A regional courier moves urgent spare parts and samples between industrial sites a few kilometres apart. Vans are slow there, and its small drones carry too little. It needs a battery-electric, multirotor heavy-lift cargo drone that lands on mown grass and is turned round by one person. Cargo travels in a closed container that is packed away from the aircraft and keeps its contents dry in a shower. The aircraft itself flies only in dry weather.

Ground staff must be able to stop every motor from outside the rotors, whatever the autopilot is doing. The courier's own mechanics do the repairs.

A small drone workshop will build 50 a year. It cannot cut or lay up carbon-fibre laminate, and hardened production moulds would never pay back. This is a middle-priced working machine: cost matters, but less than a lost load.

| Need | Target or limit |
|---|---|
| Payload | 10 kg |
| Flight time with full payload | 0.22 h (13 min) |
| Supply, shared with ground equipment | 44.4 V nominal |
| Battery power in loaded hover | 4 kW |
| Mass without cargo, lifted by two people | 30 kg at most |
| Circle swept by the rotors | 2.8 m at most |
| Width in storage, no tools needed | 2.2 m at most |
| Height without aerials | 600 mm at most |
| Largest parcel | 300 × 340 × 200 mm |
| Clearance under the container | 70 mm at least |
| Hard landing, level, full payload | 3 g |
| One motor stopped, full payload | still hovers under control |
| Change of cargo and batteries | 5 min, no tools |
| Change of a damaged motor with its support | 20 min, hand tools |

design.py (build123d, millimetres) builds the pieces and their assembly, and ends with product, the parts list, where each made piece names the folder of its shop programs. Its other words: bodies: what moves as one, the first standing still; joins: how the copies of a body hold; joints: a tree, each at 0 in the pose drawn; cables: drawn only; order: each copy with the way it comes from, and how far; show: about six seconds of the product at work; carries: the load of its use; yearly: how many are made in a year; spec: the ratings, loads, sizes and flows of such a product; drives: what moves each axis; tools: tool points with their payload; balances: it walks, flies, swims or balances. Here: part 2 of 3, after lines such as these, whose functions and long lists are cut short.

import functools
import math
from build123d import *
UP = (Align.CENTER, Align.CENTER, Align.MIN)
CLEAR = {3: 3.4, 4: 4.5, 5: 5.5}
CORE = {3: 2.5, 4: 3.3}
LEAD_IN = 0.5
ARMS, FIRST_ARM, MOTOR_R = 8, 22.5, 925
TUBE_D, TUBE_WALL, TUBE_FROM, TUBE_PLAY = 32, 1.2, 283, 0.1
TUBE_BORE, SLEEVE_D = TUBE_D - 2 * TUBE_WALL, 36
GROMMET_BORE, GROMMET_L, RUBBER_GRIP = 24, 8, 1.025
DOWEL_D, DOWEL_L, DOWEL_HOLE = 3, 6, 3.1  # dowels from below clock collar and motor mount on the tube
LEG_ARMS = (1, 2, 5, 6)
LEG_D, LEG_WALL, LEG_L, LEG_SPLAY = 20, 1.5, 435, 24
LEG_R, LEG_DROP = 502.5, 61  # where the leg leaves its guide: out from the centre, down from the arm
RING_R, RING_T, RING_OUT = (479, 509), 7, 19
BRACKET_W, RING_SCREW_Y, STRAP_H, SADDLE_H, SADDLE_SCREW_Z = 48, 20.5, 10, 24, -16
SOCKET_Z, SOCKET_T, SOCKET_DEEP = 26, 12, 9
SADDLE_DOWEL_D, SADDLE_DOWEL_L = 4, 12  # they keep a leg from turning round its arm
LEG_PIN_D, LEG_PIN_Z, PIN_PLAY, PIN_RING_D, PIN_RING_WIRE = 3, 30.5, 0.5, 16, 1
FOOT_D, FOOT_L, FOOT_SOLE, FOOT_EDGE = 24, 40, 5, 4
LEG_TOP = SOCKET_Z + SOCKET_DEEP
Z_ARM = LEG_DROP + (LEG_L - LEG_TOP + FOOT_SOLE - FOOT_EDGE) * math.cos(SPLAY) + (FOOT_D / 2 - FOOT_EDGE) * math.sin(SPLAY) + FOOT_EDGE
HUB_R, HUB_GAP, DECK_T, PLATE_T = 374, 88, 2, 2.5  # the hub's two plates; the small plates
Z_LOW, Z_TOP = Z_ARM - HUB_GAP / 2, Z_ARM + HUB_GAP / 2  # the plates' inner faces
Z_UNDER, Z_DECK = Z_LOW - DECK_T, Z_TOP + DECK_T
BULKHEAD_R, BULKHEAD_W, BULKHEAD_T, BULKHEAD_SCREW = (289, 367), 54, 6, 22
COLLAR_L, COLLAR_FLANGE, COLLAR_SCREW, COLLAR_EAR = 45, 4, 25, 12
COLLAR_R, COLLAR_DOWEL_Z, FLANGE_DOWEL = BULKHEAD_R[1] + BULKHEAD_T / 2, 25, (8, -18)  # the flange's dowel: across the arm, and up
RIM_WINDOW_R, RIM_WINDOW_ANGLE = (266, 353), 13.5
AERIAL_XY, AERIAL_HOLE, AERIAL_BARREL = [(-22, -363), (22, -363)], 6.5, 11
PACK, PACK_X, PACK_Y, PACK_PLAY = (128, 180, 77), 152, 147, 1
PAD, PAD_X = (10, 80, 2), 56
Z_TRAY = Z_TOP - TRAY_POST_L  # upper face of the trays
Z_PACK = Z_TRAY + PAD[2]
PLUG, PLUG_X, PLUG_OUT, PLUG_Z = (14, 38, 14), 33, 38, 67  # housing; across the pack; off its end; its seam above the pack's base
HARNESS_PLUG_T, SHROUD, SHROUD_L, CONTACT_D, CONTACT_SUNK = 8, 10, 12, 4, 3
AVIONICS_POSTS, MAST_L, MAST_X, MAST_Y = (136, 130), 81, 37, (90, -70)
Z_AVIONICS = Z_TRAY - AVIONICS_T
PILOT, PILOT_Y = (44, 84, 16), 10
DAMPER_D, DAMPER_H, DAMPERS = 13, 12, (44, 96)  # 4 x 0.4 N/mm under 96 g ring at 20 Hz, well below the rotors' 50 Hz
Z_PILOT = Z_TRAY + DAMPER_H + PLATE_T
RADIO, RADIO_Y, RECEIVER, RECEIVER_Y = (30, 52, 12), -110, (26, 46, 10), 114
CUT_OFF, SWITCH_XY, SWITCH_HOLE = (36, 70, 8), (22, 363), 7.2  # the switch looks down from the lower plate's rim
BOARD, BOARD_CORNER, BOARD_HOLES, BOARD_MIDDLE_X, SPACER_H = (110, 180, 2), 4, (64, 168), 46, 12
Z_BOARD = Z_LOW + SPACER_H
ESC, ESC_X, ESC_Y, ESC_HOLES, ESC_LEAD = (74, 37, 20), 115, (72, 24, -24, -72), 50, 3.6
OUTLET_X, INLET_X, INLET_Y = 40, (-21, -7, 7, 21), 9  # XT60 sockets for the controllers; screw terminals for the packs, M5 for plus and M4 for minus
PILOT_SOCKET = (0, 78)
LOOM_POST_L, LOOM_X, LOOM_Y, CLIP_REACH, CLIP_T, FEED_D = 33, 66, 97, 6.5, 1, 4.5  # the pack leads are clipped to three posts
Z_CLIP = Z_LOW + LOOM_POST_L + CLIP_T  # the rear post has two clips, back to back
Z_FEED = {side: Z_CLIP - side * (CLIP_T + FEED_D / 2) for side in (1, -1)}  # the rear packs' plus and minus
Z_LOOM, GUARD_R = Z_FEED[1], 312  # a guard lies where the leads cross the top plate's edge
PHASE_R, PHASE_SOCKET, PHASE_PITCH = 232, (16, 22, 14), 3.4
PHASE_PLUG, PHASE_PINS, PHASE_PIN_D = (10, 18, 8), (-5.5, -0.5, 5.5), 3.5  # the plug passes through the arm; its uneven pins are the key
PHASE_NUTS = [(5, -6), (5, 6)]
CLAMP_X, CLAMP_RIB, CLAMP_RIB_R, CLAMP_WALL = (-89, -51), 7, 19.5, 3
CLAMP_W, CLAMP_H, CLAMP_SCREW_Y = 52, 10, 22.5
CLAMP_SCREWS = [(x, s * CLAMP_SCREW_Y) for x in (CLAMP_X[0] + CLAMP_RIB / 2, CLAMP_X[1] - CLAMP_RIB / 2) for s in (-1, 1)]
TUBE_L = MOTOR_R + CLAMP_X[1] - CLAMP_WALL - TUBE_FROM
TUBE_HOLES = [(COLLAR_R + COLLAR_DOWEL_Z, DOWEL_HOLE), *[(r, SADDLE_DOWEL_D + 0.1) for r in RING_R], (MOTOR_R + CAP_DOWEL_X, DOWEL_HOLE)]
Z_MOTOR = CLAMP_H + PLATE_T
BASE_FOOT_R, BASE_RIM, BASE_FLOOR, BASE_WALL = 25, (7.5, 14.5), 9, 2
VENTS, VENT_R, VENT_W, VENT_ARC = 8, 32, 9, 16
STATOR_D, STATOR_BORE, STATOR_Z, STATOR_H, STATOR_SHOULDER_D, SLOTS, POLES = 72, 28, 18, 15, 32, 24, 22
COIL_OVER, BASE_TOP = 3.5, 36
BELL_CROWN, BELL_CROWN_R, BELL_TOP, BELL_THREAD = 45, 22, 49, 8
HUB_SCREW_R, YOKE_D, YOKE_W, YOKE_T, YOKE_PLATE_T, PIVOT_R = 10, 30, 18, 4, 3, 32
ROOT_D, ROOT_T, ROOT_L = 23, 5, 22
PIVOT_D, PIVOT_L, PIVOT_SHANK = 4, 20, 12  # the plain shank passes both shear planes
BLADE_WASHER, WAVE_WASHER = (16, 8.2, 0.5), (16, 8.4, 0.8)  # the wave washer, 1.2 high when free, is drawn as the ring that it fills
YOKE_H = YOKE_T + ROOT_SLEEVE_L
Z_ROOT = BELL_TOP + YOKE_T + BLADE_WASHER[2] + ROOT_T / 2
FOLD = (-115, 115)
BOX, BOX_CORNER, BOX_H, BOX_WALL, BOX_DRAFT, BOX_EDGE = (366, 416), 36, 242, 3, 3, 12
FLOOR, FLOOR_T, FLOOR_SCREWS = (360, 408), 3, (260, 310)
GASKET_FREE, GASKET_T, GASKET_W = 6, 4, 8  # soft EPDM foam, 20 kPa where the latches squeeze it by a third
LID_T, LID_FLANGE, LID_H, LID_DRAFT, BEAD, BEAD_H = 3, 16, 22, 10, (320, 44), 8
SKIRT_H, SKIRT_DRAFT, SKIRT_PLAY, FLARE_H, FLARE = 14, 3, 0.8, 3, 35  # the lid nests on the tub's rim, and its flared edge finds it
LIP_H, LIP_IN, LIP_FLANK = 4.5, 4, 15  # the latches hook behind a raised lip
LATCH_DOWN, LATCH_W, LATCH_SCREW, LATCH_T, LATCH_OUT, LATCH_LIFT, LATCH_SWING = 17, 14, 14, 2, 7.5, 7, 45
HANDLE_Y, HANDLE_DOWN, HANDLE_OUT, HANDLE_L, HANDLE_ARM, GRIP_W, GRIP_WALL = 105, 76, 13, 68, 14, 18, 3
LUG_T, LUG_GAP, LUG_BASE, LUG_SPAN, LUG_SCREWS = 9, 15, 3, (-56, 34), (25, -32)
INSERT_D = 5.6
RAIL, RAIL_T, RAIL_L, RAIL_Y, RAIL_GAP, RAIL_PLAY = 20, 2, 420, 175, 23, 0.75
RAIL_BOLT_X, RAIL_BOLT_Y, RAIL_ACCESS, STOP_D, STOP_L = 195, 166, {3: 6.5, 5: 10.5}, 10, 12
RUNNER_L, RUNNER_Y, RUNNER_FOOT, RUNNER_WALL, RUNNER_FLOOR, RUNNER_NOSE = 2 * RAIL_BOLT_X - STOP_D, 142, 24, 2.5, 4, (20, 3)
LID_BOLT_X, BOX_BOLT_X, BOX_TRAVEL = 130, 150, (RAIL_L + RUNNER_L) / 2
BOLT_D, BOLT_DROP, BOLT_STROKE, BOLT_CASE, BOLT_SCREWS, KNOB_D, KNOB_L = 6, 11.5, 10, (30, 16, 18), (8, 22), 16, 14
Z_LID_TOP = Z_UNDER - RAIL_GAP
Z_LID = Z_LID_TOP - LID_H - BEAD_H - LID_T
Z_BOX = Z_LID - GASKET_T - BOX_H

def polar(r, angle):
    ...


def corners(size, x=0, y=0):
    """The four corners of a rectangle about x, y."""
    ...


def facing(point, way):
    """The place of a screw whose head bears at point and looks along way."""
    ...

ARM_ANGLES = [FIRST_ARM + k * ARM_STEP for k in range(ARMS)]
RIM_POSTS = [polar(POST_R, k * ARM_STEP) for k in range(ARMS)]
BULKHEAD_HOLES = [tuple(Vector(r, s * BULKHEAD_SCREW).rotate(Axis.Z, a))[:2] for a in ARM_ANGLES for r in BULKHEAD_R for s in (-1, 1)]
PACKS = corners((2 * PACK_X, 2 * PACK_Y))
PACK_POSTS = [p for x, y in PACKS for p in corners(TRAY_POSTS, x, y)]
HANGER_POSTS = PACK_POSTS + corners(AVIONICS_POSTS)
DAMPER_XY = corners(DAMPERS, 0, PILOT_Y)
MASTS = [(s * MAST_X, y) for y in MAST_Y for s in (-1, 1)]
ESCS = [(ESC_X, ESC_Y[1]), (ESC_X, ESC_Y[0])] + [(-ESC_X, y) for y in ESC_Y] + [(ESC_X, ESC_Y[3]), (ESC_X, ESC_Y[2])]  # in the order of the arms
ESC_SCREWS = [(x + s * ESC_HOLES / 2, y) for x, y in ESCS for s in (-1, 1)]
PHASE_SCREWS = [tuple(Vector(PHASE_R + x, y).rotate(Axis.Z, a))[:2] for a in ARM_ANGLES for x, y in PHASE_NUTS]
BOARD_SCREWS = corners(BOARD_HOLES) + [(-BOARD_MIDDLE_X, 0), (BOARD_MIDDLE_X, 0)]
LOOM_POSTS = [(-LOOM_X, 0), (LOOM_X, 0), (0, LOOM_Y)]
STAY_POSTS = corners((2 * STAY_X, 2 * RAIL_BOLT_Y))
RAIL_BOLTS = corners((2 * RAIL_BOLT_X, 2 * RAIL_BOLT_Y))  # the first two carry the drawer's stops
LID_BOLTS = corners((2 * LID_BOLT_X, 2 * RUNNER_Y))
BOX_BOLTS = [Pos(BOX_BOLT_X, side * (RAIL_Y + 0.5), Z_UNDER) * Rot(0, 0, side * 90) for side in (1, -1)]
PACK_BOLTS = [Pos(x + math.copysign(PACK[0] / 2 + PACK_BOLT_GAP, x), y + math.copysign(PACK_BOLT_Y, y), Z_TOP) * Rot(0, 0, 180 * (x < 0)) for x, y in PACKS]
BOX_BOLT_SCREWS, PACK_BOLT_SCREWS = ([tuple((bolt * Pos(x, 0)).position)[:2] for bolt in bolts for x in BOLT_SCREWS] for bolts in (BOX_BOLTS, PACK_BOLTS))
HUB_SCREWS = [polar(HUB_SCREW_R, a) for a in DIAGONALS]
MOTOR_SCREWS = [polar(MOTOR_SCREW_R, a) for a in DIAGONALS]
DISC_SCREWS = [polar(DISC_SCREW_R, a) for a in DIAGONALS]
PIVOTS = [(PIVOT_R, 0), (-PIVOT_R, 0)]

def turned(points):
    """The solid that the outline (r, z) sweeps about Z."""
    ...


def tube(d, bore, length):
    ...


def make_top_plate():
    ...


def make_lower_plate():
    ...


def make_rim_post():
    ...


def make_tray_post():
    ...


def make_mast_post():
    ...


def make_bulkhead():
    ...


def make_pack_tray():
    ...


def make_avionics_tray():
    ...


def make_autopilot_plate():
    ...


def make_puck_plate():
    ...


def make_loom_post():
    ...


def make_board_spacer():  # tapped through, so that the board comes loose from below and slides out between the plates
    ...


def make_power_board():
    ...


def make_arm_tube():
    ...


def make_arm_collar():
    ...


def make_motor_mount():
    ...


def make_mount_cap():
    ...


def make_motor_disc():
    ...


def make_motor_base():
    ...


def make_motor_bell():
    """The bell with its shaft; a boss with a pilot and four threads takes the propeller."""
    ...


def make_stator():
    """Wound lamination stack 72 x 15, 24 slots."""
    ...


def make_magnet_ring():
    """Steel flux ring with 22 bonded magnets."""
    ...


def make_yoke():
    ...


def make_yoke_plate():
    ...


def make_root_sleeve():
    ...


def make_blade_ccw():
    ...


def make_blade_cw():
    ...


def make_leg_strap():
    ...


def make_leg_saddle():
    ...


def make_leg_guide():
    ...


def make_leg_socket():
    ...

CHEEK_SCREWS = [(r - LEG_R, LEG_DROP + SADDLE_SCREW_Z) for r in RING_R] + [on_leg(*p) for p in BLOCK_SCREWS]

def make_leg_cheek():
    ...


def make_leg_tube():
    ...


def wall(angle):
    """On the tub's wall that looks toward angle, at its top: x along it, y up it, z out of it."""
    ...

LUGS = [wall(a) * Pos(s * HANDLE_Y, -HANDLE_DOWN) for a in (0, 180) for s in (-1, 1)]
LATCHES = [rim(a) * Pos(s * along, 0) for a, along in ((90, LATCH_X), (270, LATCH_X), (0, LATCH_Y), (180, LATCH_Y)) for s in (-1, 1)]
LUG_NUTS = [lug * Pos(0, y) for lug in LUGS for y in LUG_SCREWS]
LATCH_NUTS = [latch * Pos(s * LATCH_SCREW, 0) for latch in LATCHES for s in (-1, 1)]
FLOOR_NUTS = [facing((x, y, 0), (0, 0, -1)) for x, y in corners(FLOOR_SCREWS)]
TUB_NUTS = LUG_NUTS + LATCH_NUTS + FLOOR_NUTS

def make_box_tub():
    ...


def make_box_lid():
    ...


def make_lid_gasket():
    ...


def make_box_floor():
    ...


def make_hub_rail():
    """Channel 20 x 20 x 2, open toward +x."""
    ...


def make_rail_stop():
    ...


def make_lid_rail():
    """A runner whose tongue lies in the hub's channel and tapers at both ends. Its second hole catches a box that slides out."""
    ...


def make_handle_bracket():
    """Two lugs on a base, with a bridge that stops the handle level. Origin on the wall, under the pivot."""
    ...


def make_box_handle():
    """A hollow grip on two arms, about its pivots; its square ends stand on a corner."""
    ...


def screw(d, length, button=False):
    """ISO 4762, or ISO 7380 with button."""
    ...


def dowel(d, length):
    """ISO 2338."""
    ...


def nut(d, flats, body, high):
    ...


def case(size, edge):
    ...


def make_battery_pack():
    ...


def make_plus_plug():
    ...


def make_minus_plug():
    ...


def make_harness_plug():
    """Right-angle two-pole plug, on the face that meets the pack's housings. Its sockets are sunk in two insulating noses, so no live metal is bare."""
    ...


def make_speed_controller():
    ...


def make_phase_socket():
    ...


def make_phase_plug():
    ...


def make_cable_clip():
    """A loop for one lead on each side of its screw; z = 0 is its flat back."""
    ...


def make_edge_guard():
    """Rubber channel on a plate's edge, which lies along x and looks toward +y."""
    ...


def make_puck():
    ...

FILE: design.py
def make_damper():
    """A thin-walled ball between two threaded ends; its hollow is not drawn"""
    r, end, thread = DAMPER_D / 2, 4.5, 4.5
    with BuildPart() as part:
        with BuildSketch(Plane.XZ):
            with BuildLine():
                Polyline((end, 1.5), (end, 0), (0, 0), (0, DAMPER_H), (end, DAMPER_H), (end, DAMPER_H - 1.5))
                ThreePointArc((end, DAMPER_H - 1.5), (r, DAMPER_H / 2), (end, 1.5))
            make_face()
        revolve(axis=Axis.Z)
        with Locations(Pos(0, 0, DAMPER_H), Rot(180, 0, 0)):
            Hole(3 / 2, thread)
    return part.part


def make_foot():
    with BuildPart() as part:
        Cylinder(FOOT_D / 2, FOOT_L, align=UP)
        fillet(part.edges().group_by(Axis.Z)[0], FOOT_EDGE)
        with Locations((0, 0, FOOT_L)):
            Hole(LEG_D / 2 / RUBBER_GRIP, FOOT_L - FOOT_SOLE)
    return part.part


LEG_GRIP = BRACKET_W + 2 * PLATE_T
PIN_RING_Z = -LEG_GRIP - PIN_PLAY - PIN_RING_WIRE / 2


def make_leg_pin():
    """Headed pin with a cross hole for its ring just beyond the grip."""
    r, end = LEG_PIN_D / 2, PIN_RING_Z - 3
    body = turned([(0, end), (r - LEAD_IN, end), (r, end + LEAD_IN), (r, 0), (r + 2, 0), (r + 2, 2), (0, 2)])
    with BuildPart() as part:
        add(body)
        with Locations(facing((0, 0, PIN_RING_Z), (1, 0, 0))):
            Hole(PIN_RING_WIRE / 2 + 0.2)
    return part.part


def make_leg_pin_clip():
    """Split ring, wound on and off by hand."""
    with BuildPart() as part:
        Torus(PIN_RING_D / 2, PIN_RING_WIRE / 2)
    return part.part


def make_latch_base():
    """The screwed part of a rotary draw latch: a plate with two ears."""
    with BuildPart() as part:
        with BuildSketch():
            RectangleRounded(2 * LATCH_SCREW + 12, 12, 3)
        extrude(amount=LATCH_T)
        with BuildSketch(Plane.YZ.offset(LATCH_W / 2 + 0.05)):
            Rectangle(12, LATCH_OUT + 1, align=(Align.CENTER, Align.MIN))
            with Locations((0, LATCH_OUT + 1)):
                Circle(6)
        extrude(amount=LATCH_T)
        mirror(about=Plane.YZ)
        with GridLocations(2 * LATCH_SCREW, 0, 2, 1):
            Hole(CLEAR[4] / 2)
    return part.part


def make_draw_latch():
    """Its hook, shut behind the lid's lip. Half a turn of the wing draws it down past centre, and the wing snaps flat as a safety catch."""
    flange = LATCH_DOWN + GASKET_T + LID_T
    lip, nose, back = flange + LIP_H, -LIP_IN - LID_T + 0.2, LATCH_OUT + LATCH_T
    with BuildPart() as part:
        with BuildSketch(Plane.YZ):
            Polygon((-4, LATCH_OUT), (lip, LATCH_OUT), (lip, nose), (flange + 1, nose), (flange + 1, nose - LATCH_T), (lip + LATCH_T, nose - LATCH_T), (lip + LATCH_T, back), (-4, back), align=None)
        extrude(amount=LATCH_W / 2, both=True)
        with Locations((0, 15, back)):
            Cylinder(5, LATCH_T, align=UP)
        with BuildSketch(Plane.XY.offset(back + LATCH_T)):
            with Locations((0, 17)):
                RectangleRounded(30, 13, 5)
        extrude(amount=LATCH_T)
    return part.part


def make_bolt_case():
    """The case of a spring bolt, hung by two screws; z = 0 is the plate's underside."""
    with BuildPart() as part:
        Box(*BOLT_CASE, align=(Align.MIN, Align.CENTER, Align.MAX))
        fillet(part.edges().filter_by(Axis.X).group_by(Axis.Z)[0], 5)
        with Locations(facing((0, 0, -BOLT_DROP), (1, 0, 0))):
            Hole(BOLT_D / 2 + 0.04)
        with Locations(*[(x, 0) for x in BOLT_SCREWS]):
            Hole(3 / 2, 7)
    return part.part


def make_spring_bolt():
    """Bolt and knob along z, from the case's front. Pulled and turned a quarter, it stays out."""
    r, knob, end = BOLT_D / 2, BOLT_CASE[0], BOLT_CASE[0] + KNOB_L
    return turned([(0, -BOLT_STROKE), (r - 1, -BOLT_STROKE), (r, 1 - BOLT_STROKE), (r, knob), (r + 2, knob), (r + 2, end - 7), (KNOB_D / 2, end - 4), (KNOB_D / 2, end - 1), (KNOB_D / 2 - 1, end), (0, end)])


def make_insert_nut():
    """Flanged nut, pressed into the wall from inside; z = 0 is the wall's outer face."""
    return turned([(2, -0.3), (INSERT_D / 2 + 0.05, -0.3), (INSERT_D / 2 + 0.05, -BOX_WALL), (6, -BOX_WALL), (6, -BOX_WALL - 1.5), (2, -BOX_WALL - 1.5)])


def make_aerial_socket():
    """SMA bulkhead socket (1/4-36) under its dust cap, with 7 of thread free above the nut; z = 0 is the plate's underside."""
    return turned([(0, -12), (2, -12), (2, -2), (4.5, -2), (4.5, 0), (3.175, 0), (3.175, AERIAL_BARREL), (2.5, AERIAL_BARREL), (2.5, 13), (0, 14)])


def make_arming_switch():
    """Push switch on an M7 bush; z = 0 is the face that its body bears on."""
    return turned([(0, -15), (3, -15), (3, -10), (4.75, -10), (4.75, 0), (3.5, 0), (3.5, 7), (2, 7), (2, 12), (0, 12)])


# ---------------------------------------------------------------- places

ARM = [Rot(0, 0, a) * Pos(0, 0, Z_ARM) for a in ARM_ANGLES]  # x along the arm
TIP = [arm * Pos(MOTOR_R, 0) for arm in ARM]
MOTOR = [tip * Pos(0, 0, Z_MOTOR) for tip in TIP]
ROTOR = [motor * Rot(0, 0, 90) for motor in MOTOR]  # x along the blades
ROOT = [rotor * Rot(0, 0, turn) * Pos(PIVOT_R, 0, Z_ROOT) for rotor in ROTOR for turn in (0, 180)]
LEG_ARM = [ARM[k] for k in LEG_ARMS]
LEG = [arm * Pos(LEG_R, 0, -LEG_DROP) * Rot(0, -LEG_SPLAY, 0) for arm in LEG_ARM]  # z up the leg
CHEEK = [arm * Pos(LEG_R, y, -LEG_DROP) * Rot(90, 0, 0) for arm in LEG_ARM for y in (-BRACKET_W / 2, BRACKET_W / 2 + PLATE_T)]
ALONG = Location(Plane.YZ)  # a piece's z along the arm, its y up
FLIP = Rot(180, 0, 0)
TUBE_ENDS = [arm * end for arm in ARM for end in (Pos(TUBE_FROM, 0) * ALONG, Pos(TUBE_FROM + TUBE_L, 0) * ALONG * FLIP)]  # z into the tube
TUB = Pos(0, 0, Z_BOX)
HANDLE = [TUB * wall(a) * Pos(0, -HANDLE_DOWN, HANDLE_OUT) * Rot(-BOX_DRAFT, 0, 0) for a in (0, 180)]
PLUGS = [(x + s * PLUG_X, y + PACK[1] / 2 + PLUG_OUT, Z_PACK + PLUG_Z) for x, y in PACKS for s in (-1, 1)]
SPRING_BOLTS = BOX_BOLTS + PACK_BOLTS
LEG_PINS = [leg * Pos(0, LEG_GRIP / 2, LEG_PIN_Z) * Rot(-90, 0, 0) for leg in LEG]
GUARDS = [Rot(0, 0, 90 + side * RIM_WINDOW_ANGLE) * Pos(GUARD_R, 0, Z_TOP) * Rot(0, 0, 90 + side * 90) for side in (-1, 1)]
Z_MAST = Z_TRAY + MAST_L
CCW_ROOTS = [i for i in range(2 * ARMS) if i // 2 % 2 == 0]
CW_ROOTS = [i for i in range(2 * ARMS) if i // 2 % 2 == 1]


def on_top(places, z):
    return [Pos(x, y, z) for x, y in places]


def from_below(places, z):
    return [Pos(x, y, z) * FLIP for x, y in places]


def within(frames, places):
    return [frame * place for frame in frames for place in places]


def copies(piece, places):
    return [piece.moved(place) for place in places]


if __name__ == "__main__":
    m3x6, m3x8, m3x16, m3x20, m4x10, m4_nut = screw(3, 6, True), screw(3, 8, True), screw(3, 16), screw(3, 20), screw(4, 10), nut(4, 7, 3.2, 5)
    assembly = Compound(children=[
        Pos(0, 0, Z_UNDER) * make_lower_plate(),  # Lower plate-1
        Pos(0, 0, Z_TOP) * make_top_plate(),  # Top plate-1
        *copies(make_rim_post(), on_top(RIM_POSTS + STAY_POSTS, Z_LOW)),  # Rim post
        *copies(make_bulkhead(), within(ARM, [Pos(r - BULKHEAD_T / 2, 0) * ALONG for r in BULKHEAD_R])),  # Bulkhead
        *copies(dowel(DOWEL_D, BULKHEAD_T + COLLAR_FLANGE), within(ARM, [Pos(COLLAR_R - BULKHEAD_T, *FLANGE_DOWEL) * ALONG])),  # Flange dowel
        *copies(m3x8, from_below(RIM_POSTS + BULKHEAD_HOLES, Z_UNDER)),  # Lower plate screw
        *copies(m3x8, on_top(RIM_POSTS + STAY_POSTS + BULKHEAD_HOLES + HANGER_POSTS, Z_DECK)),  # Top plate screw
        *copies(make_tray_post(), on_top(HANGER_POSTS, Z_TRAY)),  # Tray post
        *copies(make_pack_tray(), on_top(PACKS, Z_TRAY - PLATE_T)),  # Pack tray
        Pos(0, 0, Z_AVIONICS) * make_avionics_tray(),  # Avionics tray-1
        *copies(m3x8, from_below(PACK_POSTS, Z_TRAY - PLATE_T) + from_below(corners(AVIONICS_POSTS) + MASTS + DAMPER_XY, Z_AVIONICS)),  # Tray screw
        *copies(case(PAD, 0.5), on_top([(x + s * PAD_X, y) for x, y in PACKS for s in (-1, 1)], Z_TRAY)),  # Pack pad
        *copies(make_battery_pack(), on_top(PACKS, Z_PACK)),  # Battery pack
        *copies(make_bolt_case(), SPRING_BOLTS),  # Bolt case
        *copies(make_spring_bolt(), within(SPRING_BOLTS, [Pos(0, 0, -BOLT_DROP) * ALONG])),  # Spring bolt
        *copies(m3x6, on_top(BOX_BOLT_SCREWS, Z_LOW) + on_top(PACK_BOLT_SCREWS, Z_DECK)),  # Bolt case screw
        *copies(make_plus_plug(), [Pos(x, y, z + PLUG[2] / 2) for x, y, z in PLUGS]),  # Plus plug
        *copies(make_minus_plug(), [Pos(x, y, z - PLUG[2] / 2) for x, y, z in PLUGS]),  # Minus plug
        *copies(make_harness_plug(), [Pos(x, y + PLUG[1], z) for x, y, z in PLUGS]),  # Harness plug
        *copies(make_damper(), on_top(DAMPER_XY, Z_TRAY)),  # Damper
        *copies(m3x6, on_top(DAMPER_XY, Z_PILOT)),  # Damper screw
        Pos(0, PILOT_Y, Z_PILOT - PLATE_T) * make_autopilot_plate(),  # Autopilot plate-1
        Pos(0, PILOT_Y, Z_PILOT) * case(PILOT, 3),  # Autopilot-1
        Pos(0, PILOT_Y, Z_TRAY) * case(CUT_OFF, 1),  # Throttle cut-off-1
        Pos(0, RADIO_Y, Z_TRAY) * case(RADIO, 2),  # Telemetry radio-1
        Pos(0, RECEIVER_Y, Z_TRAY) * case(RECEIVER, 2),  # Receiver-1
        Pos(*SWITCH_XY, Z_LOW) * FLIP * make_arming_switch(),  # Arming switch-1
        Pos(*SWITCH_XY, Z_UNDER) * FLIP * nut(7, 10, 2, 2),  # Switch nut-1
        *copies(make_mast_post(), on_top(MASTS, Z_TRAY)),  # Mast post
        *copies(make_puck_plate(), [Pos(0, y, Z_MAST) for y in MAST_Y]),  # Puck plate
        *copies(m3x8, on_top(MASTS, Z_MAST + PLATE_T)),  # Mast screw
        *copies(make_puck(), [Pos(0, y, Z_MAST + PLATE_T) for y in MAST_Y]),  # Satellite puck
        *copies(make_aerial_socket(), on_top(AERIAL_XY, Z_TOP)),  # Aerial socket
        *copies(nut(6.35, 8, 2, 2), on_top(AERIAL_XY, Z_DECK)),  # Aerial nut
        *copies(make_board_spacer(), on_top(BOARD_SCREWS, Z_LOW)),  # Board spacer
        Pos(0, 0, Z_BOARD) * make_power_board(),  # Power board-1
        *copies(m3x6, on_top(BOARD_SCREWS, Z_BOARD + BOARD[2])),  # Board screw
        *copies(make_loom_post(), on_top(LOOM_POSTS, Z_LOW)),  # Loom post
        *copies(m3x8, from_below(BOARD_SCREWS + LOOM_POSTS, Z_UNDER)),  # Post screw
        *copies(make_cable_clip(), [Pos(x, y, Z_CLIP) * Rot(0, 0, 90 * (y == 0)) for x, y in LOOM_POSTS] + from_below(LOOM_POSTS[2:], Z_CLIP)),  # Cable clip
        *copies(m3x8, on_top(LOOM_POSTS[:2], Z_CLIP) + on_top(LOOM_POSTS[2:], Z_CLIP + CLIP_T)),  # Clip screw
        *copies(make_edge_guard(), GUARDS),  # Edge guard
        *copies(make_speed_controller(), [Pos(x, y, Z_LOW) * Rot(0, 0, 180 * (x < 0)) for x, y in ESCS]),  # Speed controller
        *copies(make_phase_socket(), within(ARM, [Pos(PHASE_R, 0, -HUB_GAP / 2)])),  # Phase socket
        *copies(make_phase_plug(), within(ARM, [Pos(PHASE_R, 0, -HUB_GAP / 2)])),  # Phase plug
        *copies(m3x8, from_below(ESC_SCREWS + PHASE_SCREWS, Z_UNDER)),  # Controller screw
        *copies(make_arm_tube(), within(ARM, [Pos(TUBE_FROM, 0) * ALONG])),  # Arm tube
        *copies(tube(TUBE_BORE * RUBBER_GRIP, GROMMET_BORE, GROMMET_L), TUBE_ENDS),  # Grommet
        *copies(make_arm_collar(), within(ARM, [Pos(COLLAR_R, 0) * ALONG * Rot(0, 0, 90)])),  # Arm collar
        *copies(m4x10, within(ARM, [Pos(COLLAR_R + COLLAR_FLANGE, 0, s * COLLAR_SCREW) * ALONG for s in (-1, 1)])),  # Collar screw
        *copies(make_motor_mount(), TIP),  # Motor mount
        *copies(make_mount_cap(), within(TIP, [FLIP])),  # Mount cap
        *copies(m3x20, within(TIP, on_top(CLAMP_SCREWS, CLAMP_H))),  # Clamp screw
        *copies(dowel(DOWEL_D, DOWEL_L), within(ARM, [Pos(TUBE_HOLES[0][0], 0, -SLEEVE_D / 2), Pos(TUBE_HOLES[-1][0], 0, -CLAMP_RIB_R)])),  # Tube dowel
        *copies(make_motor_disc(), within(TIP, [Pos(0, 0, CLAMP_H)])),  # Motor disc
        *copies(m3x8, within(MOTOR, on_top(DISC_SCREWS, 0))),  # Disc screw
        *copies(make_motor_base(), MOTOR),  # Motor base
        *copies(m4x10, within(MOTOR, from_below(MOTOR_SCREWS, -PLATE_T))),  # Motor screw
        *copies(make_stator(), MOTOR),  # Stator
        *copies(make_motor_bell(), ROTOR),  # Motor bell
        *copies(make_magnet_ring(), ROTOR),  # Magnet ring
        *copies(make_yoke(), within(ROTOR, [Pos(0, 0, BELL_TOP)])),  # Yoke
        *copies(make_yoke_plate(), within(ROTOR, [Pos(0, 0, BELL_TOP + YOKE_H)])),  # Yoke plate
        *copies(m3x20, within(ROTOR, on_top(HUB_SCREWS, BELL_TOP + YOKE_H + YOKE_PLATE_T))),  # Hub screw
        *copies(screw(PIVOT_D, PIVOT_L), within(ROTOR, on_top(PIVOTS, BELL_TOP + YOKE_H + YOKE_PLATE_T))),  # Pivot bolt
        *copies(m4_nut, within(ROTOR, from_below(PIVOTS, BELL_TOP))),  # Pivot nut
        *copies(tube(*BLADE_WASHER), within(ROOT, [Pos(0, 0, -ROOT_T / 2 - BLADE_WASHER[2]), Pos(0, 0, ROOT_T / 2)])),  # Blade washer
        *copies(tube(*WAVE_WASHER), within(ROOT, [Pos(0, 0, ROOT_T / 2 + BLADE_WASHER[2])])),  # Wave washer
        *copies(make_root_sleeve(), within(ROOT, [Pos(0, 0, -ROOT_T / 2 - BLADE_WASHER[2])])),  # Root sleeve
        *copies(make_blade_ccw(), [ROOT[i] for i in CCW_ROOTS]),  # Blade CCW
        *copies(make_blade_cw(), [ROOT[i] for i in CW_ROOTS]),  # Blade CW
        *copies(make_leg_saddle(), within(LEG_ARM, [Pos(r - RING_T / 2, 0) * ALONG for r in RING_R])),  # Leg saddle
        *copies(dowel(SADDLE_DOWEL_D, SADDLE_DOWEL_L), within(LEG_ARM, [Pos(r, 0, -SADDLE_H) for r in RING_R])),  # Saddle dowel
        *copies(make_leg_strap(), within(LEG_ARM, [Pos(r - RING_T / 2, 0) * ALONG for r in RING_R])),  # Leg strap
        *copies(m3x16, within(LEG_ARM, on_top([(r, s * RING_SCREW_Y) for r in RING_R for s in (-1, 1)], STRAP_H))),  # Strap screw
        *copies(make_leg_cheek(), CHEEK),  # Leg cheek
        *copies(m3x8, [cheek * place for i, cheek in enumerate(CHEEK) for place in (from_below(CHEEK_SCREWS, 0) if i % 2 else on_top(CHEEK_SCREWS, PLATE_T))]),  # Cheek screw
        *copies(make_leg_guide(), LEG),  # Leg guide
        *copies(make_leg_socket(), within(LEG, [Pos(0, 0, SOCKET_Z)])),  # Leg socket
        *copies(make_leg_tube(), within(LEG, [Pos(0, 0, LEG_TOP - LEG_L)])),  # Leg tube
        *copies(make_leg_pin(), LEG_PINS),  # Leg pin
        *copies(make_leg_pin_clip(), within(LEG_PINS, [Pos(0, PIN_RING_D / 2, PIN_RING_Z)])),  # Leg pin clip
        *copies(make_foot(), within(LEG, [Pos(0, 0, LEG_TOP - LEG_L - FOOT_SOLE)])),  # Foot
        *copies(make_hub_rail(), [Rot(0, 0, a) * Pos(-RAIL_Y, 0, Z_UNDER - RAIL / 2) for a in (-90, 90)]),  # Hub rail
        *copies(screw(3, 10, True), from_below(STAY_POSTS, Z_UNDER - RAIL_T)),  # Stay screw
        *copies(make_rail_stop(), from_below(RAIL_BOLTS[:2], Z_UNDER - RAIL_T)),  # Rail stop
        *copies(screw(5, 25, True), from_below(RAIL_BOLTS[:2], Z_UNDER - RAIL_T - STOP_L)),  # Stop bolt
        *copies(screw(5, 12, True), from_below(RAIL_BOLTS[2:], Z_UNDER - RAIL_T)),  # Rail bolt
        *copies(make_lid_rail(), [Rot(0, 0, a) * Pos(0, RUNNER_Y, Z_LID_TOP) for a in (0, 180)]),  # Lid rail
        *copies(screw(5, 16, True), on_top(LID_BOLTS, Z_LID_TOP + RUNNER_FLOOR)),  # Lid bolt
        *copies(tube(15, 5.3, 1.2), on_top(LID_BOLTS, Z_LID_TOP - LID_T - 1.2)),  # Lid washer
        *copies(nut(5, 8, 4.7, 6.2), on_top(RAIL_BOLTS, Z_LOW) + from_below(LID_BOLTS, Z_LID_TOP - LID_T - 1.2)),  # Rail nut
        Pos(0, 0, Z_LID) * make_box_lid(),  # Box lid-1
        Pos(0, 0, Z_LID - GASKET_FREE) * make_lid_gasket(),  # Lid gasket-1
        TUB * make_box_tub(),  # Box tub-1
        TUB * Pos(0, 0, -FLOOR_T) * make_box_floor(),  # Box floor-1
        *copies(make_insert_nut(), within([TUB], TUB_NUTS)),  # Insert nut
        *copies(make_handle_bracket(), within([TUB], LUGS)),  # Handle bracket
        *copies(make_latch_base(), within([TUB], LATCHES)),  # Latch base
        *copies(make_draw_latch(), within([TUB], LATCHES)),  # Draw latch
        *copies(screw(4, 8, True), [TUB * place * Pos(0, 0, t) for places, t in ((LUG_NUTS, LUG_BASE), (LATCH_NUTS, LATCH_T), (FLOOR_NUTS, FLOOR_T)) for place in places]),  # Box screw
        *copies(make_box_handle(), HANDLE),  # Box handle
        *copies(screw(4, 40), [handle * facing((s * (HANDLE_Y + LUG_GAP / 2 + LUG_T), 0, 0), (s, 0, 0)) for handle in HANDLE for s in (-1, 1)]),  # Handle bolt
        *copies(m4_nut, [handle * facing((s * (HANDLE_Y - LUG_GAP / 2 - LUG_T), 0, 0), (-s, 0, 0)) for handle in HANDLE for s in (-1, 1)]),  # Handle nut
    ])


# ---------------------------------------------------------------- product

def named(piece, count, unit=0):
    """The copies of a piece that belong to one unit, when each unit has count of them."""
    return [f"{piece}-{unit * count + i + 1}" for i in range(count)]


def one(piece, unit):
    return f"{piece}-{unit + 1}"


def point(frame, *xyz):
    return [round(v, 2) for v in (frame * Pos(*xyz)).position]


def way(frame, *xyz):
    return [round(v, 5) for v in ((frame * Pos(*xyz)).position - frame.position).normalized()]


def made(folder, material, finish):
    return {"folder": folder, "material": material, "finish": finish}


def bought(name, finish, material, grams, **more):
    return {"bought": name, "finish": finish, "material": material, "grams": grams, **more}


def standard(name, finish="blackened steel"):
    return {"bought": name, "finish": finish}


def thread(d, start, end, male=False, pitch=None):
    return {"male": male, "d": d, "pitch": pitch or round(d - CORE[d], 2), "from": list(start), "to": list(end)}


ALU, STRONG_ALU, BLACK_ALU = "aluminium 6061-T6", "aluminium 7075-T6", "#2b2b2d anodised aluminium"
LAMINATE = "phenolic laminate"
BLUE, SILVER, DARK, GREY, RED, BLACK = "#0f5fb8 anodised aluminium", "aluminium", "#2b2b2d plastic", "#6a6d6c plastic", "#c8161d plastic", "black plastic"
BLADES = [one("Blade CW" if i in CW_ROOTS else "Blade CCW", (CW_ROOTS if i in CW_ROOTS else CCW_ROOTS).index(i)) for i in range(2 * ARMS)]
PACK_CONNECTOR, PHASE_CONNECTOR = "polarised, touch-safe modular power connector 75 A, two poles, anti-spark", "keyed three-pole connector 60 A"
OUTRUNNER = "brushless outrunner motor 7215, 135 rpm/V, 52 V, 30 A continuous, 57 A peak, balanced, with leads"
FOLDING_BLADE = "carbon-fibre folding propeller blade 26.5 x 10 inch, balanced in pairs, 5,500 rpm, "
ROTARY_LATCH, SPRING_BOLT = "over-centre rotary draw latch with safety catch, 900 N", "spring bolt 6 mm with rest position, 10 mm stroke"
AERIAL_PITCH = 25.4 / 36

PIECES = {
    "Lower plate": made("lower_plate", ALU, BLACK_ALU), "Top plate": made("top_plate", ALU, "#3c3c3e anodised aluminium"),
    "Pack tray": made("pack_tray", LAMINATE, DARK), "Avionics tray": made("avionics_tray", LAMINATE, DARK),
    "Autopilot plate": made("autopilot_plate", LAMINATE, DARK), "Puck plate": made("puck_plate", LAMINATE, DARK),
    "Motor disc": made("motor_disc", STRONG_ALU, BLACK_ALU), "Leg cheek": made("leg_cheek", STRONG_ALU, BLACK_ALU),
    "Arm tube": made("arm_tube", ALU, BLACK_ALU), "Leg tube": made("leg_tube", ALU, BLACK_ALU),
    "Rim post": made("rim_post", ALU, SILVER), "Tray post": made("tray_post", ALU, SILVER), "Mast post": made("mast_post", ALU, SILVER),
    "Bulkhead": made("bulkhead", STRONG_ALU, BLUE), "Arm collar": made("arm_collar", ALU, BLUE),

    "Motor mount": made("motor_mount", ALU, BLUE), "Mount cap": made("mount_cap", ALU, BLUE),
    "Leg saddle": made("leg_saddle", ALU, BLUE), "Leg strap": made("leg_strap", ALU, BLUE),
    "Leg guide": made("leg_guide", ALU, BLUE), "Leg socket": made("leg_socket", ALU, BLUE),
    "Yoke": made("yoke", STRONG_ALU, SILVER), "Yoke plate": made("yoke_plate", STRONG_ALU, SILVER), "Root sleeve": made("root_sleeve", "stainless steel 303", "stainless steel"),
    "Board spacer": made("board_spacer", ALU, SILVER), "Loom post": made("loom_post", ALU, SILVER), "Power board": made("power_board", "FR4", "black"),
    "Hub rail": made("hub_rail", "aluminium 6063-T6", "black anodised aluminium"), "Rail stop": made("rail_stop", ALU, SILVER), "Lid rail": made("lid_rail", "PA12", GREY),
    "Box tub": made("box_tub", "HDPE", GREY), "Box lid": made("box_lid", "ASA", GREY), "Box floor": made("box_floor", "HDPE", "#f0609a plastic"),
    "Lid gasket": made("lid_gasket", "foam", "black rubber"),
    "Box handle": made("box_handle", "PA12", GREY), "Handle bracket": made("handle_bracket", "PA12", GREY),

    "Motor base": bought(OUTRUNNER, SILVER, "aluminium", 95, threads=[thread(4, (x, y, 0), (x, y, BASE_FLOOR)) for x, y in MOTOR_SCREWS]),
    "Stator": bought(OUTRUNNER, "copper", "copper", 240),
    "Motor bell": bought(OUTRUNNER, SILVER, "aluminium", 100, threads=[thread(3, (x, y, BELL_TOP), (x, y, BELL_TOP - BELL_THREAD)) for x, y in HUB_SCREWS]),
    "Magnet ring": bought(OUTRUNNER, "blackened steel", "steel", 120),
    "Blade CCW": bought(FOLDING_BLADE + "anticlockwise", "#48484a plastic", "carbon fibre", 40), "Blade CW": bought(FOLDING_BLADE + "clockwise", "#48484a plastic", "carbon fibre", 40),
    "Speed controller": bought("brushless speed controller 12S 52 V 80 A, with settable current limit, telemetry and an XT60 plug", "black anodised aluminium", "aluminium", 115,
                               threads=[thread(3, (s * ESC_HOLES / 2, 0, 0), (s * ESC_HOLES / 2, 0, 7)) for s in (-1, 1)]),
    "Phase socket": bought(PHASE_CONNECTOR + ", socket with two brass inserts", DARK, "PA6", 9, threads=[thread(3, (x, y, 0), (x, y, 7)) for x, y in PHASE_NUTS]),
    "Phase plug": bought(PHASE_CONNECTOR + ", plug", DARK, "PA6", 4),
    "Battery pack": bought("lithium-polymer battery pack 2 x 6S 22.2 V 6.2 Ah 25C, cased, with protection, fuse and thermistor", "#ececea plastic", "ABS", 1600),
    "Plus plug": bought(PACK_CONNECTOR, RED, "PC", 11), "Minus plug": bought(PACK_CONNECTOR, BLACK, "PC", 11),
    "Harness plug": bought("polarised, touch-safe right-angle power plug 75 A, two poles", BLACK, "PC", 10),
    "Pack pad": bought("self-adhesive non-slip rubber pad 10 x 80 x 2", "black rubber", "rubber", 2),
    "Bolt case": bought(SPRING_BOLT, "black anodised aluminium", "aluminium", 17, threads=[thread(3, (x, 0, 0), (x, 0, -7)) for x in BOLT_SCREWS]),
    "Spring bolt": bought(SPRING_BOLT, "stainless steel", "stainless steel 304", 12),
    "Autopilot": bought("autopilot 5 V 2.5 W with inertial sensors, barometer and compass", "#8a1c1c plastic", "ABS", 73),
    "Throttle cut-off": bought("flight-termination unit for eight throttle lines, 5 V 0.3 W, with its own radio receiver and a switch input", BLACK, "ABS", 20),
    "Telemetry radio": bought("telemetry radio 900 MHz, 5 V 1 W", BLACK, "ABS", 22), "Receiver": bought("radio receiver 2.4 GHz, 5 V 0.5 W", BLACK, "ABS", 14),
    "Satellite puck": bought("satellite positioning receiver with compass, 5 V 0.5 W", DARK, "ABS", 35),
    "Arming switch": bought("latching push switch 12 V 1 A on an M7 bush", BLACK, "PA6", 4, threads=[thread(7, (0, 0, 0), (0, 0, 7), True, 0.75)]),
    "Switch nut": bought("panel nut M7 x 0.75", "brass", "brass", 0.8, threads=[thread(7, (0, 0, 0), (0, 0, 2), False, 0.75)]),
    # the two whip aerials are screwed on before a flight, and are not drawn
    "Aerial socket": bought("SMA bulkhead socket, 11 mm thread, with dust cap", "brass", "brass", 5, threads=[thread(6.35, (0, 0, 0), (0, 0, AERIAL_BARREL), True, AERIAL_PITCH)]),
    "Aerial nut": bought("SMA nut 1/4-36", "brass", "brass", 0.4, threads=[thread(6.35, (0, 0, 0), (0, 0, 2), False, AERIAL_PITCH)]),
    "Damper": bought("hollow silicone ball mount 13 x 12, M3, 0.4 N/mm", "black rubber", "silicone", 1.5,
                     threads=[thread(3, (0, 0, 0), (0, 0, 4.5)), thread(3, (0, 0, DAMPER_H), (0, 0, DAMPER_H - 4.5))]),
    "Grommet": bought("rubber cable bush 30 x 24 x 8", "black rubber", "rubber", 2.5),
    "Cable clip": bought("twin cable clip for two 4.5 mm leads, M3", BLACK, "PA6", 0.5), "Edge guard": bought("self-adhesive rubber edge trim for 2 mm sheet", "black rubber", "rubber", 0.6),
    "Foot": bought("rubber ferrule for 20 mm tube", "black rubber", "rubber", 8),
    "Blade washer": bought("acetal thrust washer 8.2 x 16 x 0.5", "white plastic", "acetal (POM)", 0.1),
    "Wave washer": bought("three-wave spring washer 8.4 x 16 x 0.2, 1.2 free, 50 N at 0.8", "stainless steel", "stainless spring steel 301", 0.3),
    "Pivot bolt": bought("folding-propeller blade bolt M4x20, 12.9, with 12 plain shank", "steel", "steel", 2.9, threads=[thread(4, (0, 0, -PIVOT_SHANK), (0, 0, -PIVOT_L), True)]),
    "Leg pin": bought("clevis pin 3 x 57 with cross hole", "stainless steel", "stainless steel 304", 3.5), "Leg pin clip": bought("split cotter ring 16 x 1", "stainless steel", "stainless steel 304", 0.4),
    "Latch base": bought(ROTARY_LATCH, "grey paint", "stainless steel 304", 12), "Draw latch": bought(ROTARY_LATCH, "grey paint", "stainless steel 304", 20),
    "Insert nut": bought("knurled, flanged press-in nut M4", "stainless steel", "stainless steel 304", 1.5, threads=[thread(4, (0, 0, -0.3), (0, 0, -BOX_WALL - 1.5))]),
    "Lid washer": bought("bonded sealing washer M5, 15 across", "stainless steel", "stainless steel 304", 1.5),
    **{name: standard("ISO7380 M3x8") for name in ("Lower plate screw", "Top plate screw", "Tray screw", "Mast screw", "Controller screw", "Post screw", "Clip screw", "Disc screw", "Cheek screw")},
    **{name: standard("ISO7380 M3x6") for name in ("Damper screw", "Board screw", "Bolt case screw")},
    **{name: standard("ISO4762 M4x10", "stainless steel") for name in ("Collar screw", "Motor screw")},
    **{name: standard("ISO10511 M4", "stainless steel") for name in ("Pivot nut", "Handle nut")},
    "Clamp screw": standard("ISO4762 M3x20"), "Strap screw": standard("ISO4762 M3x16"), "Stay screw": standard("ISO7380 M3x10"), "Hub screw": standard("ISO4762 M3x20", "stainless steel"),
    "Tube dowel": standard("ISO2338 3x6", "stainless steel"), "Flange dowel": standard("ISO2338 3x10", "stainless steel"), "Saddle dowel": standard("ISO2338 4x12", "stainless steel"),
    "Rail bolt": standard("ISO7380 M5x12"), "Stop bolt": standard("ISO7380 M5x25"), "Lid bolt": standard("ISO7380 M5x16"), "Rail nut": standard("ISO7040 M5", "stainless steel"),
    "Box screw": standard("ISO7380 M4x8", "stainless steel"), "Handle bolt": standard("ISO4762 M4x40", "stainless steel"),
}

ROTOR_PARTS = {"Motor bell": 1, "Magnet ring": 1, "Yoke": 1, "Yoke plate": 1, "Hub screw": 4, "Pivot bolt": 2, "Pivot nut": 2, "Blade washer": 4, "Wave washer": 2, "Root sleeve": 2}
LID_PARTS = {"Box lid": 1, "Lid gasket": 1, "Lid rail": 2, "Lid bolt": 4, "Lid washer": 4}
TUB_PARTS = {"Box tub": 1, "Box floor": 1, "Insert nut": len(TUB_NUTS), "Box screw": len(TUB_NUTS), "Handle bracket": 4, "Latch base": len(LATCHES), "Handle bolt": 4, "Handle nut": 4}
BLADE_NAMES = [f"blade {k + 1}{side}" for k in range(ARMS) for side in "ab"]
BOX_BOLT_NAMES, LATCH_NAMES = [f"box bolt {i + 1}" for i in range(len(BOX_BOLTS))], [f"latch {i + 1}" for i in range(len(LATCHES))]
BOLT_NAMES = BOX_BOLT_NAMES + [f"pack bolt {i + 1}" for i in range(len(PACK_BOLTS))]


def all_named(counts, unit=0):
    return [c for piece, count in counts.items() for c in named(piece, count, unit)]


BODIES = {"frame": ["Lower plate-1"],
          **{f"rotor {k + 1}": all_named(ROTOR_PARTS, k) for k in range(ARMS)},
          **{name: [copy] for name, copy in zip(BLADE_NAMES, BLADES)},
          **{name: [one("Spring bolt", i)] for i, name in enumerate(BOLT_NAMES)},
          "lid": all_named(LID_PARTS) + named("Rail nut", 4, 1), "tub": all_named(TUB_PARTS),
          **{name: [one("Draw latch", i)] for i, name in enumerate(LATCH_NAMES)},
          **{f"handle {i + 1}": [one("Box handle", i)] for i in range(2)}}

JOINTS = [
    *[{"name": f"rotor {k + 1}", "type": "hinge", "on": "frame", "moves": f"rotor {k + 1}", "at": point(MOTOR[k], 0, 0, STATOR_Z), "axis": [0, 0, -1 if k % 2 else 1]} for k in range(ARMS)],
    *[{"name": name, "type": "hinge", "on": f"rotor {i // 2 + 1}", "moves": name, "at": point(ROOT[i], 0, 0, 0), "axis": [0, 0, -1 if i in CW_ROOTS else 1],
       "range": list(FOLD), "holds_by": [one("Blade washer", 2 * i + 1), BLADES[i]]} for i, name in enumerate(BLADE_NAMES)],
    *[{"name": name, "type": "slide", "on": "frame", "moves": name, "at": point(bolt, 0, 0, -BOLT_DROP), "axis": way(bolt, 1, 0, 0), "range": [0, BOLT_STROKE],
       "holds_by": [one("Bolt case", i), one("Spring bolt", i)]} for i, (name, bolt) in enumerate(zip(BOLT_NAMES, SPRING_BOLTS))],
    {"name": "box", "type": "slide", "on": "frame", "moves": "lid", "at": [0, RAIL_BOLT_Y, Z_UNDER - BOLT_DROP], "axis": [1, 0, 0], "range": [0, BOX_TRAVEL], "comes_out": True,
     "after": {name: BOLT_STROKE for name in BOX_BOLT_NAMES}, "holds_by": ["Spring bolt-1", "Lid rail-1"]},
    # shut, the tub hangs on the eight latches; the box is drawn out and set on the ground before they are opened, and there the lid is lifted off
    {"name": "tub", "type": "slide", "on": "lid", "moves": "tub", "at": [0, 0, Z_LID], "axis": [0, 0, -1], "range": [0, 2 * SKIRT_H], "comes_out": True,
     "after": {f"{name}.{move}": value for name in LATCH_NAMES for move, value in (("slide", LATCH_LIFT), ("turn", LATCH_SWING))}, "holds_by": ["Draw latch-1", "Box lid-1"]},
    *[{"name": name, "type": "turn-slide", "on": "tub", "moves": name, "at": point(TUB * latch, 0, 0, LATCH_OUT + LATCH_T / 2), "axis": [0, 0, 1], "about": way(latch, 1, 0, 0),
       "range": {"slide": [0, LATCH_LIFT], "turn": [0, LATCH_SWING]}, "after": {f"{name}.slide": LATCH_LIFT},
       "holds_by": [one("Latch base", i), one("Draw latch", i)]} for i, (name, latch) in enumerate(zip(LATCH_NAMES, LATCHES))],
    *[{"name": f"handle {i + 1}", "type": "hinge", "on": "tub", "moves": f"handle {i + 1}", "at": point(frame, 0, 0, 0), "axis": way(frame, -1, 0, 0),
       "range": [-4, 90 - BOX_DRAFT], "holds_by": "hand"} for i, frame in enumerate(HANDLE)],
]

# Every screw without a lock nut is set with thread locker, and those in the box's walls with thread sealant; neither is listed
JOINS = [
    *[join for k in range(ARMS) for join in (
        [one("Arm collar", k), one("Arm tube", k), "glue"], [one("Motor mount", k), one("Arm tube", k), "clamp"], [one("Mount cap", k), one("Arm tube", k), "clamp"],
        [one("Tube dowel", 2 * k), one("Arm collar", k), "press"], [one("Tube dowel", 2 * k + 1), one("Mount cap", k), "press"], [one("Flange dowel", k), one("Bulkhead", 2 * k + 1), "press"],
        *[[c, one("Arm tube", k), "press"] for c in named("Grommet", 2, k)])],
    *[join for i, k in enumerate(LEG_ARMS) for join in (
        *[[c, one("Arm tube", k), "clamp"] for c in named("Leg saddle", 2, i) + named("Leg strap", 2, i)],
        *[[c, saddle, "press"] for c, saddle in zip(named("Saddle dowel", 2, i), named("Leg saddle", 2, i))],
        [one("Foot", i), one("Leg tube", i), "press"])],
    # plugs are held by their sprung contacts, and pull apart by hand
    *[[one(plug, k), one(socket, k), "press"] for k in range(ARMS) for plug, socket in (("Phase plug", "Phase socket"), ("Harness plug", "Plus plug"), ("Harness plug", "Minus plug"))],
    *[join for i in range(len(PACKS)) for pad in named("Pack pad", 2, i) for join in ([pad, one("Pack tray", i), "glue"], [one("Battery pack", i), pad, "rests"])],
    *[[c, "Box tub-1", "press"] for c in named("Insert nut", len(TUB_NUTS))],  # their knurl bites 0.3 deeper than the smooth shank that is drawn
    *[[c, "Top plate-1", "glue"] for c in named("Edge guard", 2)], ["Lid gasket-1", "Box lid-1", "glue"],
    # the avionics sit on adhesive foam tape, and peel off to be changed
    *[[one("Satellite puck", i), one("Puck plate", i), "glue"] for i in range(2)],
    ["Autopilot-1", "Autopilot plate-1", "glue"], *[[c, "Avionics tray-1", "glue"] for c in ("Throttle cut-off-1", "Telemetry radio-1", "Receiver-1")],
]

# Supply and signals
#   44.4 V bus, 90 A in loaded hover, 280 A for seconds: four packs in parallel, each two 6S halves that the harness links in series;
#     pack leads > polarised, shrouded connectors > 10 AWG pairs with ring lugs > screw terminals and current shunts of the power board.
#   44.4 V to each of the eight speed controllers, 11 A in hover, 35 A peak: a 60 A fuse and an XT60 socket on the power board > plug and 12 AWG pair.
#   Motor k, 19 A in hover, 38 A at its controller's current limit: speed controller k (80 A) > three 14 AWG phase wires > phase socket and plug > arm tube > stator. No brake and no encoder: back-EMF.
#   5 V, 3 A: two fused 5.4 V regulators on the power board, either enough, each through a diode > six-core lead (5 V, ground, bus voltage, bus current) > autopilot, which feeds cut-off, radios and pucks.
#   The eight throttle signals go from the autopilot through the cut-off, then by a lead to each controller; the pucks, receiver and telemetry radio have a lead each, the radios a coax to their aerial socket.
#   Stop: the cut-off opens all eight throttle lines, whatever the autopilot does, when the arming switch is off or its own hand transmitter says so; a controller without a signal stops its motor.
#     The switch is set with the transmitter at stop, and the motors are freed from outside the rotors' ring. Pulling the harness plugs isolates the craft.
RED_WIRE, BLACK_WIRE = "#c8161d rubber", "black rubber"
X, Y, Z, WORLD = Vector(1, 0, 0), Vector(0, 1, 0), Vector(0, 0, 1), Location()
Z_PAD, Z_ESC, Z_PHASE = Z_BOARD + BOARD[2], Z_LOW + ESC[2], Z_LOW + PHASE_SOCKET[2] / 2
Z_SIGNAL, Z_CUT_OFF, Z_OUTLET = Z_PILOT + PILOT[2] / 2, Z_TRAY + CUT_OFF[2] / 2, Z_PAD + 4


def cable(d, finish, route, frame=WORLD):
    """A lead through (place, heading) pairs."""
    return {"d": d, "finish": finish, "through": [["frame", point(frame, *at), way(frame, *heading)] for at, heading in route]}


def phases(route, frame=WORLD):
    """Three wires side by side."""
    def beside(heading):
        across = Z.cross(Vector(*heading))
        return across.normalized() if across.length > 0.01 else Y
    return [cable(3, BLACK_WIRE, [(Vector(*at) + beside(heading) * PHASE_PITCH * n, heading) for at, heading in route], frame) for n in (-1, 0, 1)]


def motor_wiring(k):
    (x, y), angle = ESCS[k], ARM_ANGLES[k]
    sx, sy, out = math.copysign(1, x), math.copysign(1, y), (*polar(1, angle), 0)
    if abs(y) == ESC_Y[1]:
        between = [((sx * 182, sy * 52, Z_PHASE), (sx * 0.5, sy, 0))]
    else:
        between = [((sx * 174, sy * 94, Z_PHASE), Y * sy), ((sx * 152, sy * 116, Z_PHASE), X * -sx), ((sx * 118, sy * 116, Z_PHASE), X * -sx),
                   ((sx * 90, sy * 146, Z_PHASE), (-sx * 0.2, sy, 0)), ((sx * 83, sy * 192, Z_PHASE), Y * sy)]
    low, bend, tip, end = -5.5, 12.5, TUBE_FROM + TUBE_L, MOTOR_R - VENT_R
    edge, inboard = sx * BOARD[0] / 2, x - sx * (ESC[0] / 2 - 20)
    row, lane = PILOT_Y + y / 3, y - sy * 14
    return [
        # the XT60 plug at the end of this pair is not drawn
        *[cable(4.2, finish, [((edge, y + s * sx * ESC_LEAD, Z_OUTLET), X * sx), ((edge + sx * 9, y + s * sx * ESC_LEAD, Z_OUTLET), X * sx),
                              ((inboard - sx * 13, y + s * sx * ESC_LEAD, Z_ESC + 13), X * sx), ((inboard, y + s * sx * ESC_LEAD, Z_ESC), -Z)]) for s, finish in ((1, RED_WIRE), (-1, BLACK_WIRE))],
        *phases([((x + sx * ESC[0] / 2, y, Z_PHASE), X * sx), *between, ((*polar(PHASE_R, angle), Z_PHASE), out)]),
        *phases([((PHASE_R + PHASE_SOCKET[0] + PHASE_PLUG[0], 0, Z_PHASE - Z_ARM), X), ((TUBE_FROM - bend, 0, Z_PHASE - Z_ARM + bend), Z),
                 ((TUBE_FROM - bend, 0, low - bend), Z), ((TUBE_FROM, 0, low), X), ((tip, 0, low), X),
                 ((end, 0, Z_MOTOR + 3), Z), ((end, 0, Z_MOTOR + STATOR_Z - COIL_OVER), Z)], ARM[k]),
        cable(1.8, BLACK_WIRE, [((sx * CUT_OFF[0] / 2, row, Z_CUT_OFF), X * sx), ((sx * 39, row, Z_AVIONICS + 1), -Z),
                                ((sx * 52, (row + lane) / 2, Z_ESC + 10), (sx * 10, lane - row, -6)), ((x - sx * ESC[0] / 2, lane, Z_ESC - 6), X * sx)]),
    ]


def pack_wiring(i):
    """The leads of both halves of a pack, the series link from the outer half's minus to the inner half's plus, and the pair that goes to the board."""
    x, y = PACKS[i]
    sx, face, seam = math.copysign(1, x), y + PACK[1] / 2, Z_PACK + PLUG_Z
    outer, inner = x + sx * PLUG_X, x - sx * PLUG_X
    back, foot = face + PLUG_OUT + PLUG[1] + HARNESS_PLUG_T / 2, seam - PLUG[2] + 1
    leads = [cable(FEED_D, finish, [((px, face, seam + s * 3 - 2), Y), ((px, face + PLUG_OUT, seam + s * PLUG[2] / 2), Y)])
             for px in (outer, inner) for s, finish in ((1, RED_WIRE), (-1, BLACK_WIRE))]
    link = cable(FEED_D, BLACK_WIRE, [((outer - sx * (PLUG[0] - 1) / 2, back, seam - PLUG[2] / 2), X * -sx), ((inner + sx * (PLUG[0] - 1) / 2, back, seam + PLUG[2] / 2), X * -sx)])
    feeds = []
    for px, s, finish in ((outer, 1, RED_WIRE), (inner, -1, BLACK_WIRE)):
        if y < 0:
            pad = sx * INLET_X[3]
            route = [((px, back, foot), -Z), ((px, back, Z_TRAY + 20), -Z), ((px - sx * 30, s * CLIP_REACH, Z_LOOM), X * -sx),
                     ((sx * (LOOM_X - 5), s * CLIP_REACH, Z_LOOM), X * -sx), ((pad + sx * 18, s * INLET_Y, Z_LOOM), X * -sx)]
        else:
            pad, lane, high, drop = sx * INLET_X[2], sx * (46 + 5 * s), Z_FEED[s], back - 12 - 6 * s
            route = [((px, back, foot), (-sx, 0, -0.6)), ((px - sx * 38, drop, Z_DECK + 3.5), X * -sx), ((lane + sx * 20, drop, Z_DECK + 3.5), X * -sx), ((lane, drop, Z_TOP - 18), -Z),
                     ((lane, drop - 40, high), -Y), ((sx * CLIP_REACH, LOOM_Y + 23, high), -Y), ((sx * CLIP_REACH, LOOM_Y - 5, high), -Y), ((pad, s * INLET_Y + 22, high), -Y)]
        feeds.append(cable(FEED_D, finish, [*route, ((pad, s * INLET_Y, Z_PAD), -Z)]))
    return [*leads, link, *feeds]


PILOT_ENDS = (PILOT_Y + PILOT[1] / 2, PILOT_Y - PILOT[1] / 2)
CABLES = [
    *[c for k in range(ARMS) for c in motor_wiring(k)],
    *[c for i in range(len(PACKS)) for c in pack_wiring(i)],
    cable(3, BLACK_WIRE, [((*PILOT_SOCKET, Z_PAD + 6), Z), ((*PILOT_SOCKET, Z_TRAY + 6), Z), ((0, PILOT_ENDS[0], Z_SIGNAL - 3), -Y)]),
    *[cable(3, BLACK_WIRE, [((0, y, Z_MAST + PLATE_T), -Z), ((0, y, Z_TOP + 16), -Z), ((0, end, Z_SIGNAL + 3), Y * math.copysign(1, -y))]) for y, end in zip(MAST_Y, PILOT_ENDS)],
    cable(2, BLACK_WIRE, [((8, RECEIVER_Y - RECEIVER[1] / 2, Z_TRAY + 5), -Y), ((8, PILOT_ENDS[0], Z_SIGNAL), -Y)]),
    cable(2, BLACK_WIRE, [((8, RADIO_Y + RADIO[1] / 2, Z_TRAY + 6), Y), ((8, PILOT_ENDS[1], Z_SIGNAL), Y)]),
    cable(3, BLACK_WIRE, [((PILOT[0] / 2, PILOT_Y, Z_SIGNAL), X), ((39, PILOT_Y, (Z_SIGNAL + Z_CUT_OFF) / 2), -Z), ((CUT_OFF[0] / 2, PILOT_Y, Z_CUT_OFF), -X)]),
    *[cable(1.2, finish, [((SWITCH_XY[0] + s, SWITCH_XY[1], Z_LOW + 15), Z), ((SWITCH_XY[0] + s, SWITCH_XY[1] - 10, Z_LOW + 24), -Y), ((SWITCH_XY[0] + s, LOOM_Y + 5, Z_LOW + 24), -Y),
                          ((14 + s, PILOT_SOCKET[1] + 2, Z_AVIONICS - 4), Z), ((10 + s, PILOT_SOCKET[1] - 10, Z_CUT_OFF), -Y), ((10 + s, PILOT_Y + CUT_OFF[1] / 2, Z_CUT_OFF), -Y)])
      for s, finish in ((1, RED_WIRE), (-1, BLACK_WIRE))],
    cable(2, BLACK_WIRE, [((-8, RADIO_Y - RADIO[1] / 2, Z_TRAY + 6), -Y), ((AERIAL_XY[0][0], AERIAL_XY[0][1] + 24, Z_TRAY + 6), -Y), ((*AERIAL_XY[0], Z_TOP - 12), Z)]),
    cable(2, BLACK_WIRE, [((RECEIVER[0] / 2, RECEIVER_Y, Z_TRAY + 5), X), ((48, RECEIVER_Y - 30, Z_TOP - 12), -Y), ((48, -140, Z_TOP - 12), -Y),
                          ((AERIAL_XY[1][0], AERIAL_XY[1][1] + 24, Z_TRAY + 6), -Y), ((*AERIAL_XY[1], Z_TOP - 12), Z)]),
]

ABOVE, BELOW = [0, 0, 1], [0, 0, -1]


def put(parts, source=ABOVE, travel=40, **more):
    return {"put": parts if isinstance(parts, list) else [parts], "from": list(source), "travel": travel, **more}


def group(name, steps, source=ABOVE, travel=120, **more):
    """Built aside, then brought in."""
    return [{"group": name, "steps": steps}, put("@" + name, source, travel, **more)]


def arm_steps(k):
    """The phase plug is on the motor's leads: it goes through the tube, then through the bulkheads ahead of it."""
    out, back = way(ARM[k], 1, 0, 0), way(ARM[k], -1, 0, 0)
    through_bulkheads = [point(Rot(0, 0, ARM_ANGLES[k]), *move) for move in ((22, 0, 0), (0, 0, Z_ARM - Z_PHASE), (125, 0, 0))]
    motor = [{"put": all_named({"Motor base": 1, "Stator": 1, "Motor bell": 1, "Magnet ring": 1}, k)}, put(one("Motor disc", k), BELOW), put(named("Motor screw", 4, k), BELOW)]
    steps = [{"put": [one("Arm tube", k)]}, put(one("Arm collar", k), back, 160), put(one("Tube dowel", 2 * k), BELOW, 15), put(one("Grommet", 2 * k), back, 20), put(one("Grommet", 2 * k + 1), out, 20),
             put(one("Motor mount", k)), put(one("Mount cap", k), BELOW), put(one("Tube dowel", 2 * k + 1), BELOW, 15), put(named("Clamp screw", 4, k)),
             *group(f"motor {k + 1}", motor), put(named("Disc screw", 4, k))]
    return [put(one("Flange dowel", k), out, 15), {"put": [one("Phase plug", k)], "path": through_bulkheads}, *group(f"arm {k + 1}", steps, out, 160), put(named("Collar screw", 2, k), out, 20)]


def leg_steps(i):
    left, right, down = way(LEG[i], 0, 1, 0), way(LEG[i], 0, -1, 0), way(LEG[i], 0, 0, -1)
    count = len(CHEEK_SCREWS)
    bracket = [{"put": [one("Leg cheek", 2 * i)]}, put(named("Leg saddle", 2, i), left, 60), put(named("Saddle dowel", 2, i), ABOVE, 30), put([one("Leg guide", i), one("Leg socket", i)], left, 60),
               put(named("Cheek screw", count, 2 * i), right), put(one("Leg cheek", 2 * i + 1), left), put(named("Cheek screw", count, 2 * i + 1), left)]
    return [*group(f"leg bracket {i + 1}", bracket, BELOW), put(named("Leg strap", 2, i)), put(named("Strap screw", 4, i)),
            put(one("Leg tube", i), down, 80), put(one("Leg pin", i), left, 70), {"put": [one("Leg pin clip", i)], "in_place": "threaded"}, put(one("Foot", i), down, 50)]


def propeller_steps(k):
    washers = named("Blade washer", 4, k)
    steps = [{"put": [one("Yoke", k)]}, put(named("Root sleeve", 2, k)), put(washers[::2]), put(BLADES[2 * k:2 * k + 2]), put(washers[1::2]), put(named("Wave washer", 2, k)),
             put(one("Yoke plate", k)), put(named("Pivot bolt", 2, k)), put(named("Pivot nut", 2, k), BELOW, 15)]
    return [*group(f"propeller {k + 1}", steps, ABOVE, 40), put(named("Hub screw", 4, k))]


def bolt_steps(bolts):
    return [step for i in bolts for step in (put([one("Bolt case", i), one("Spring bolt", i)], way(SPRING_BOLTS[i], 1, 0, 0), 20), put(named("Bolt case screw", 2, i)))]


def drawn_back(bolts):
    return {one("Spring bolt", i): [BOLT_STROKE * v for v in way(SPRING_BOLTS[i], 1, 0, 0)] for i in bolts}
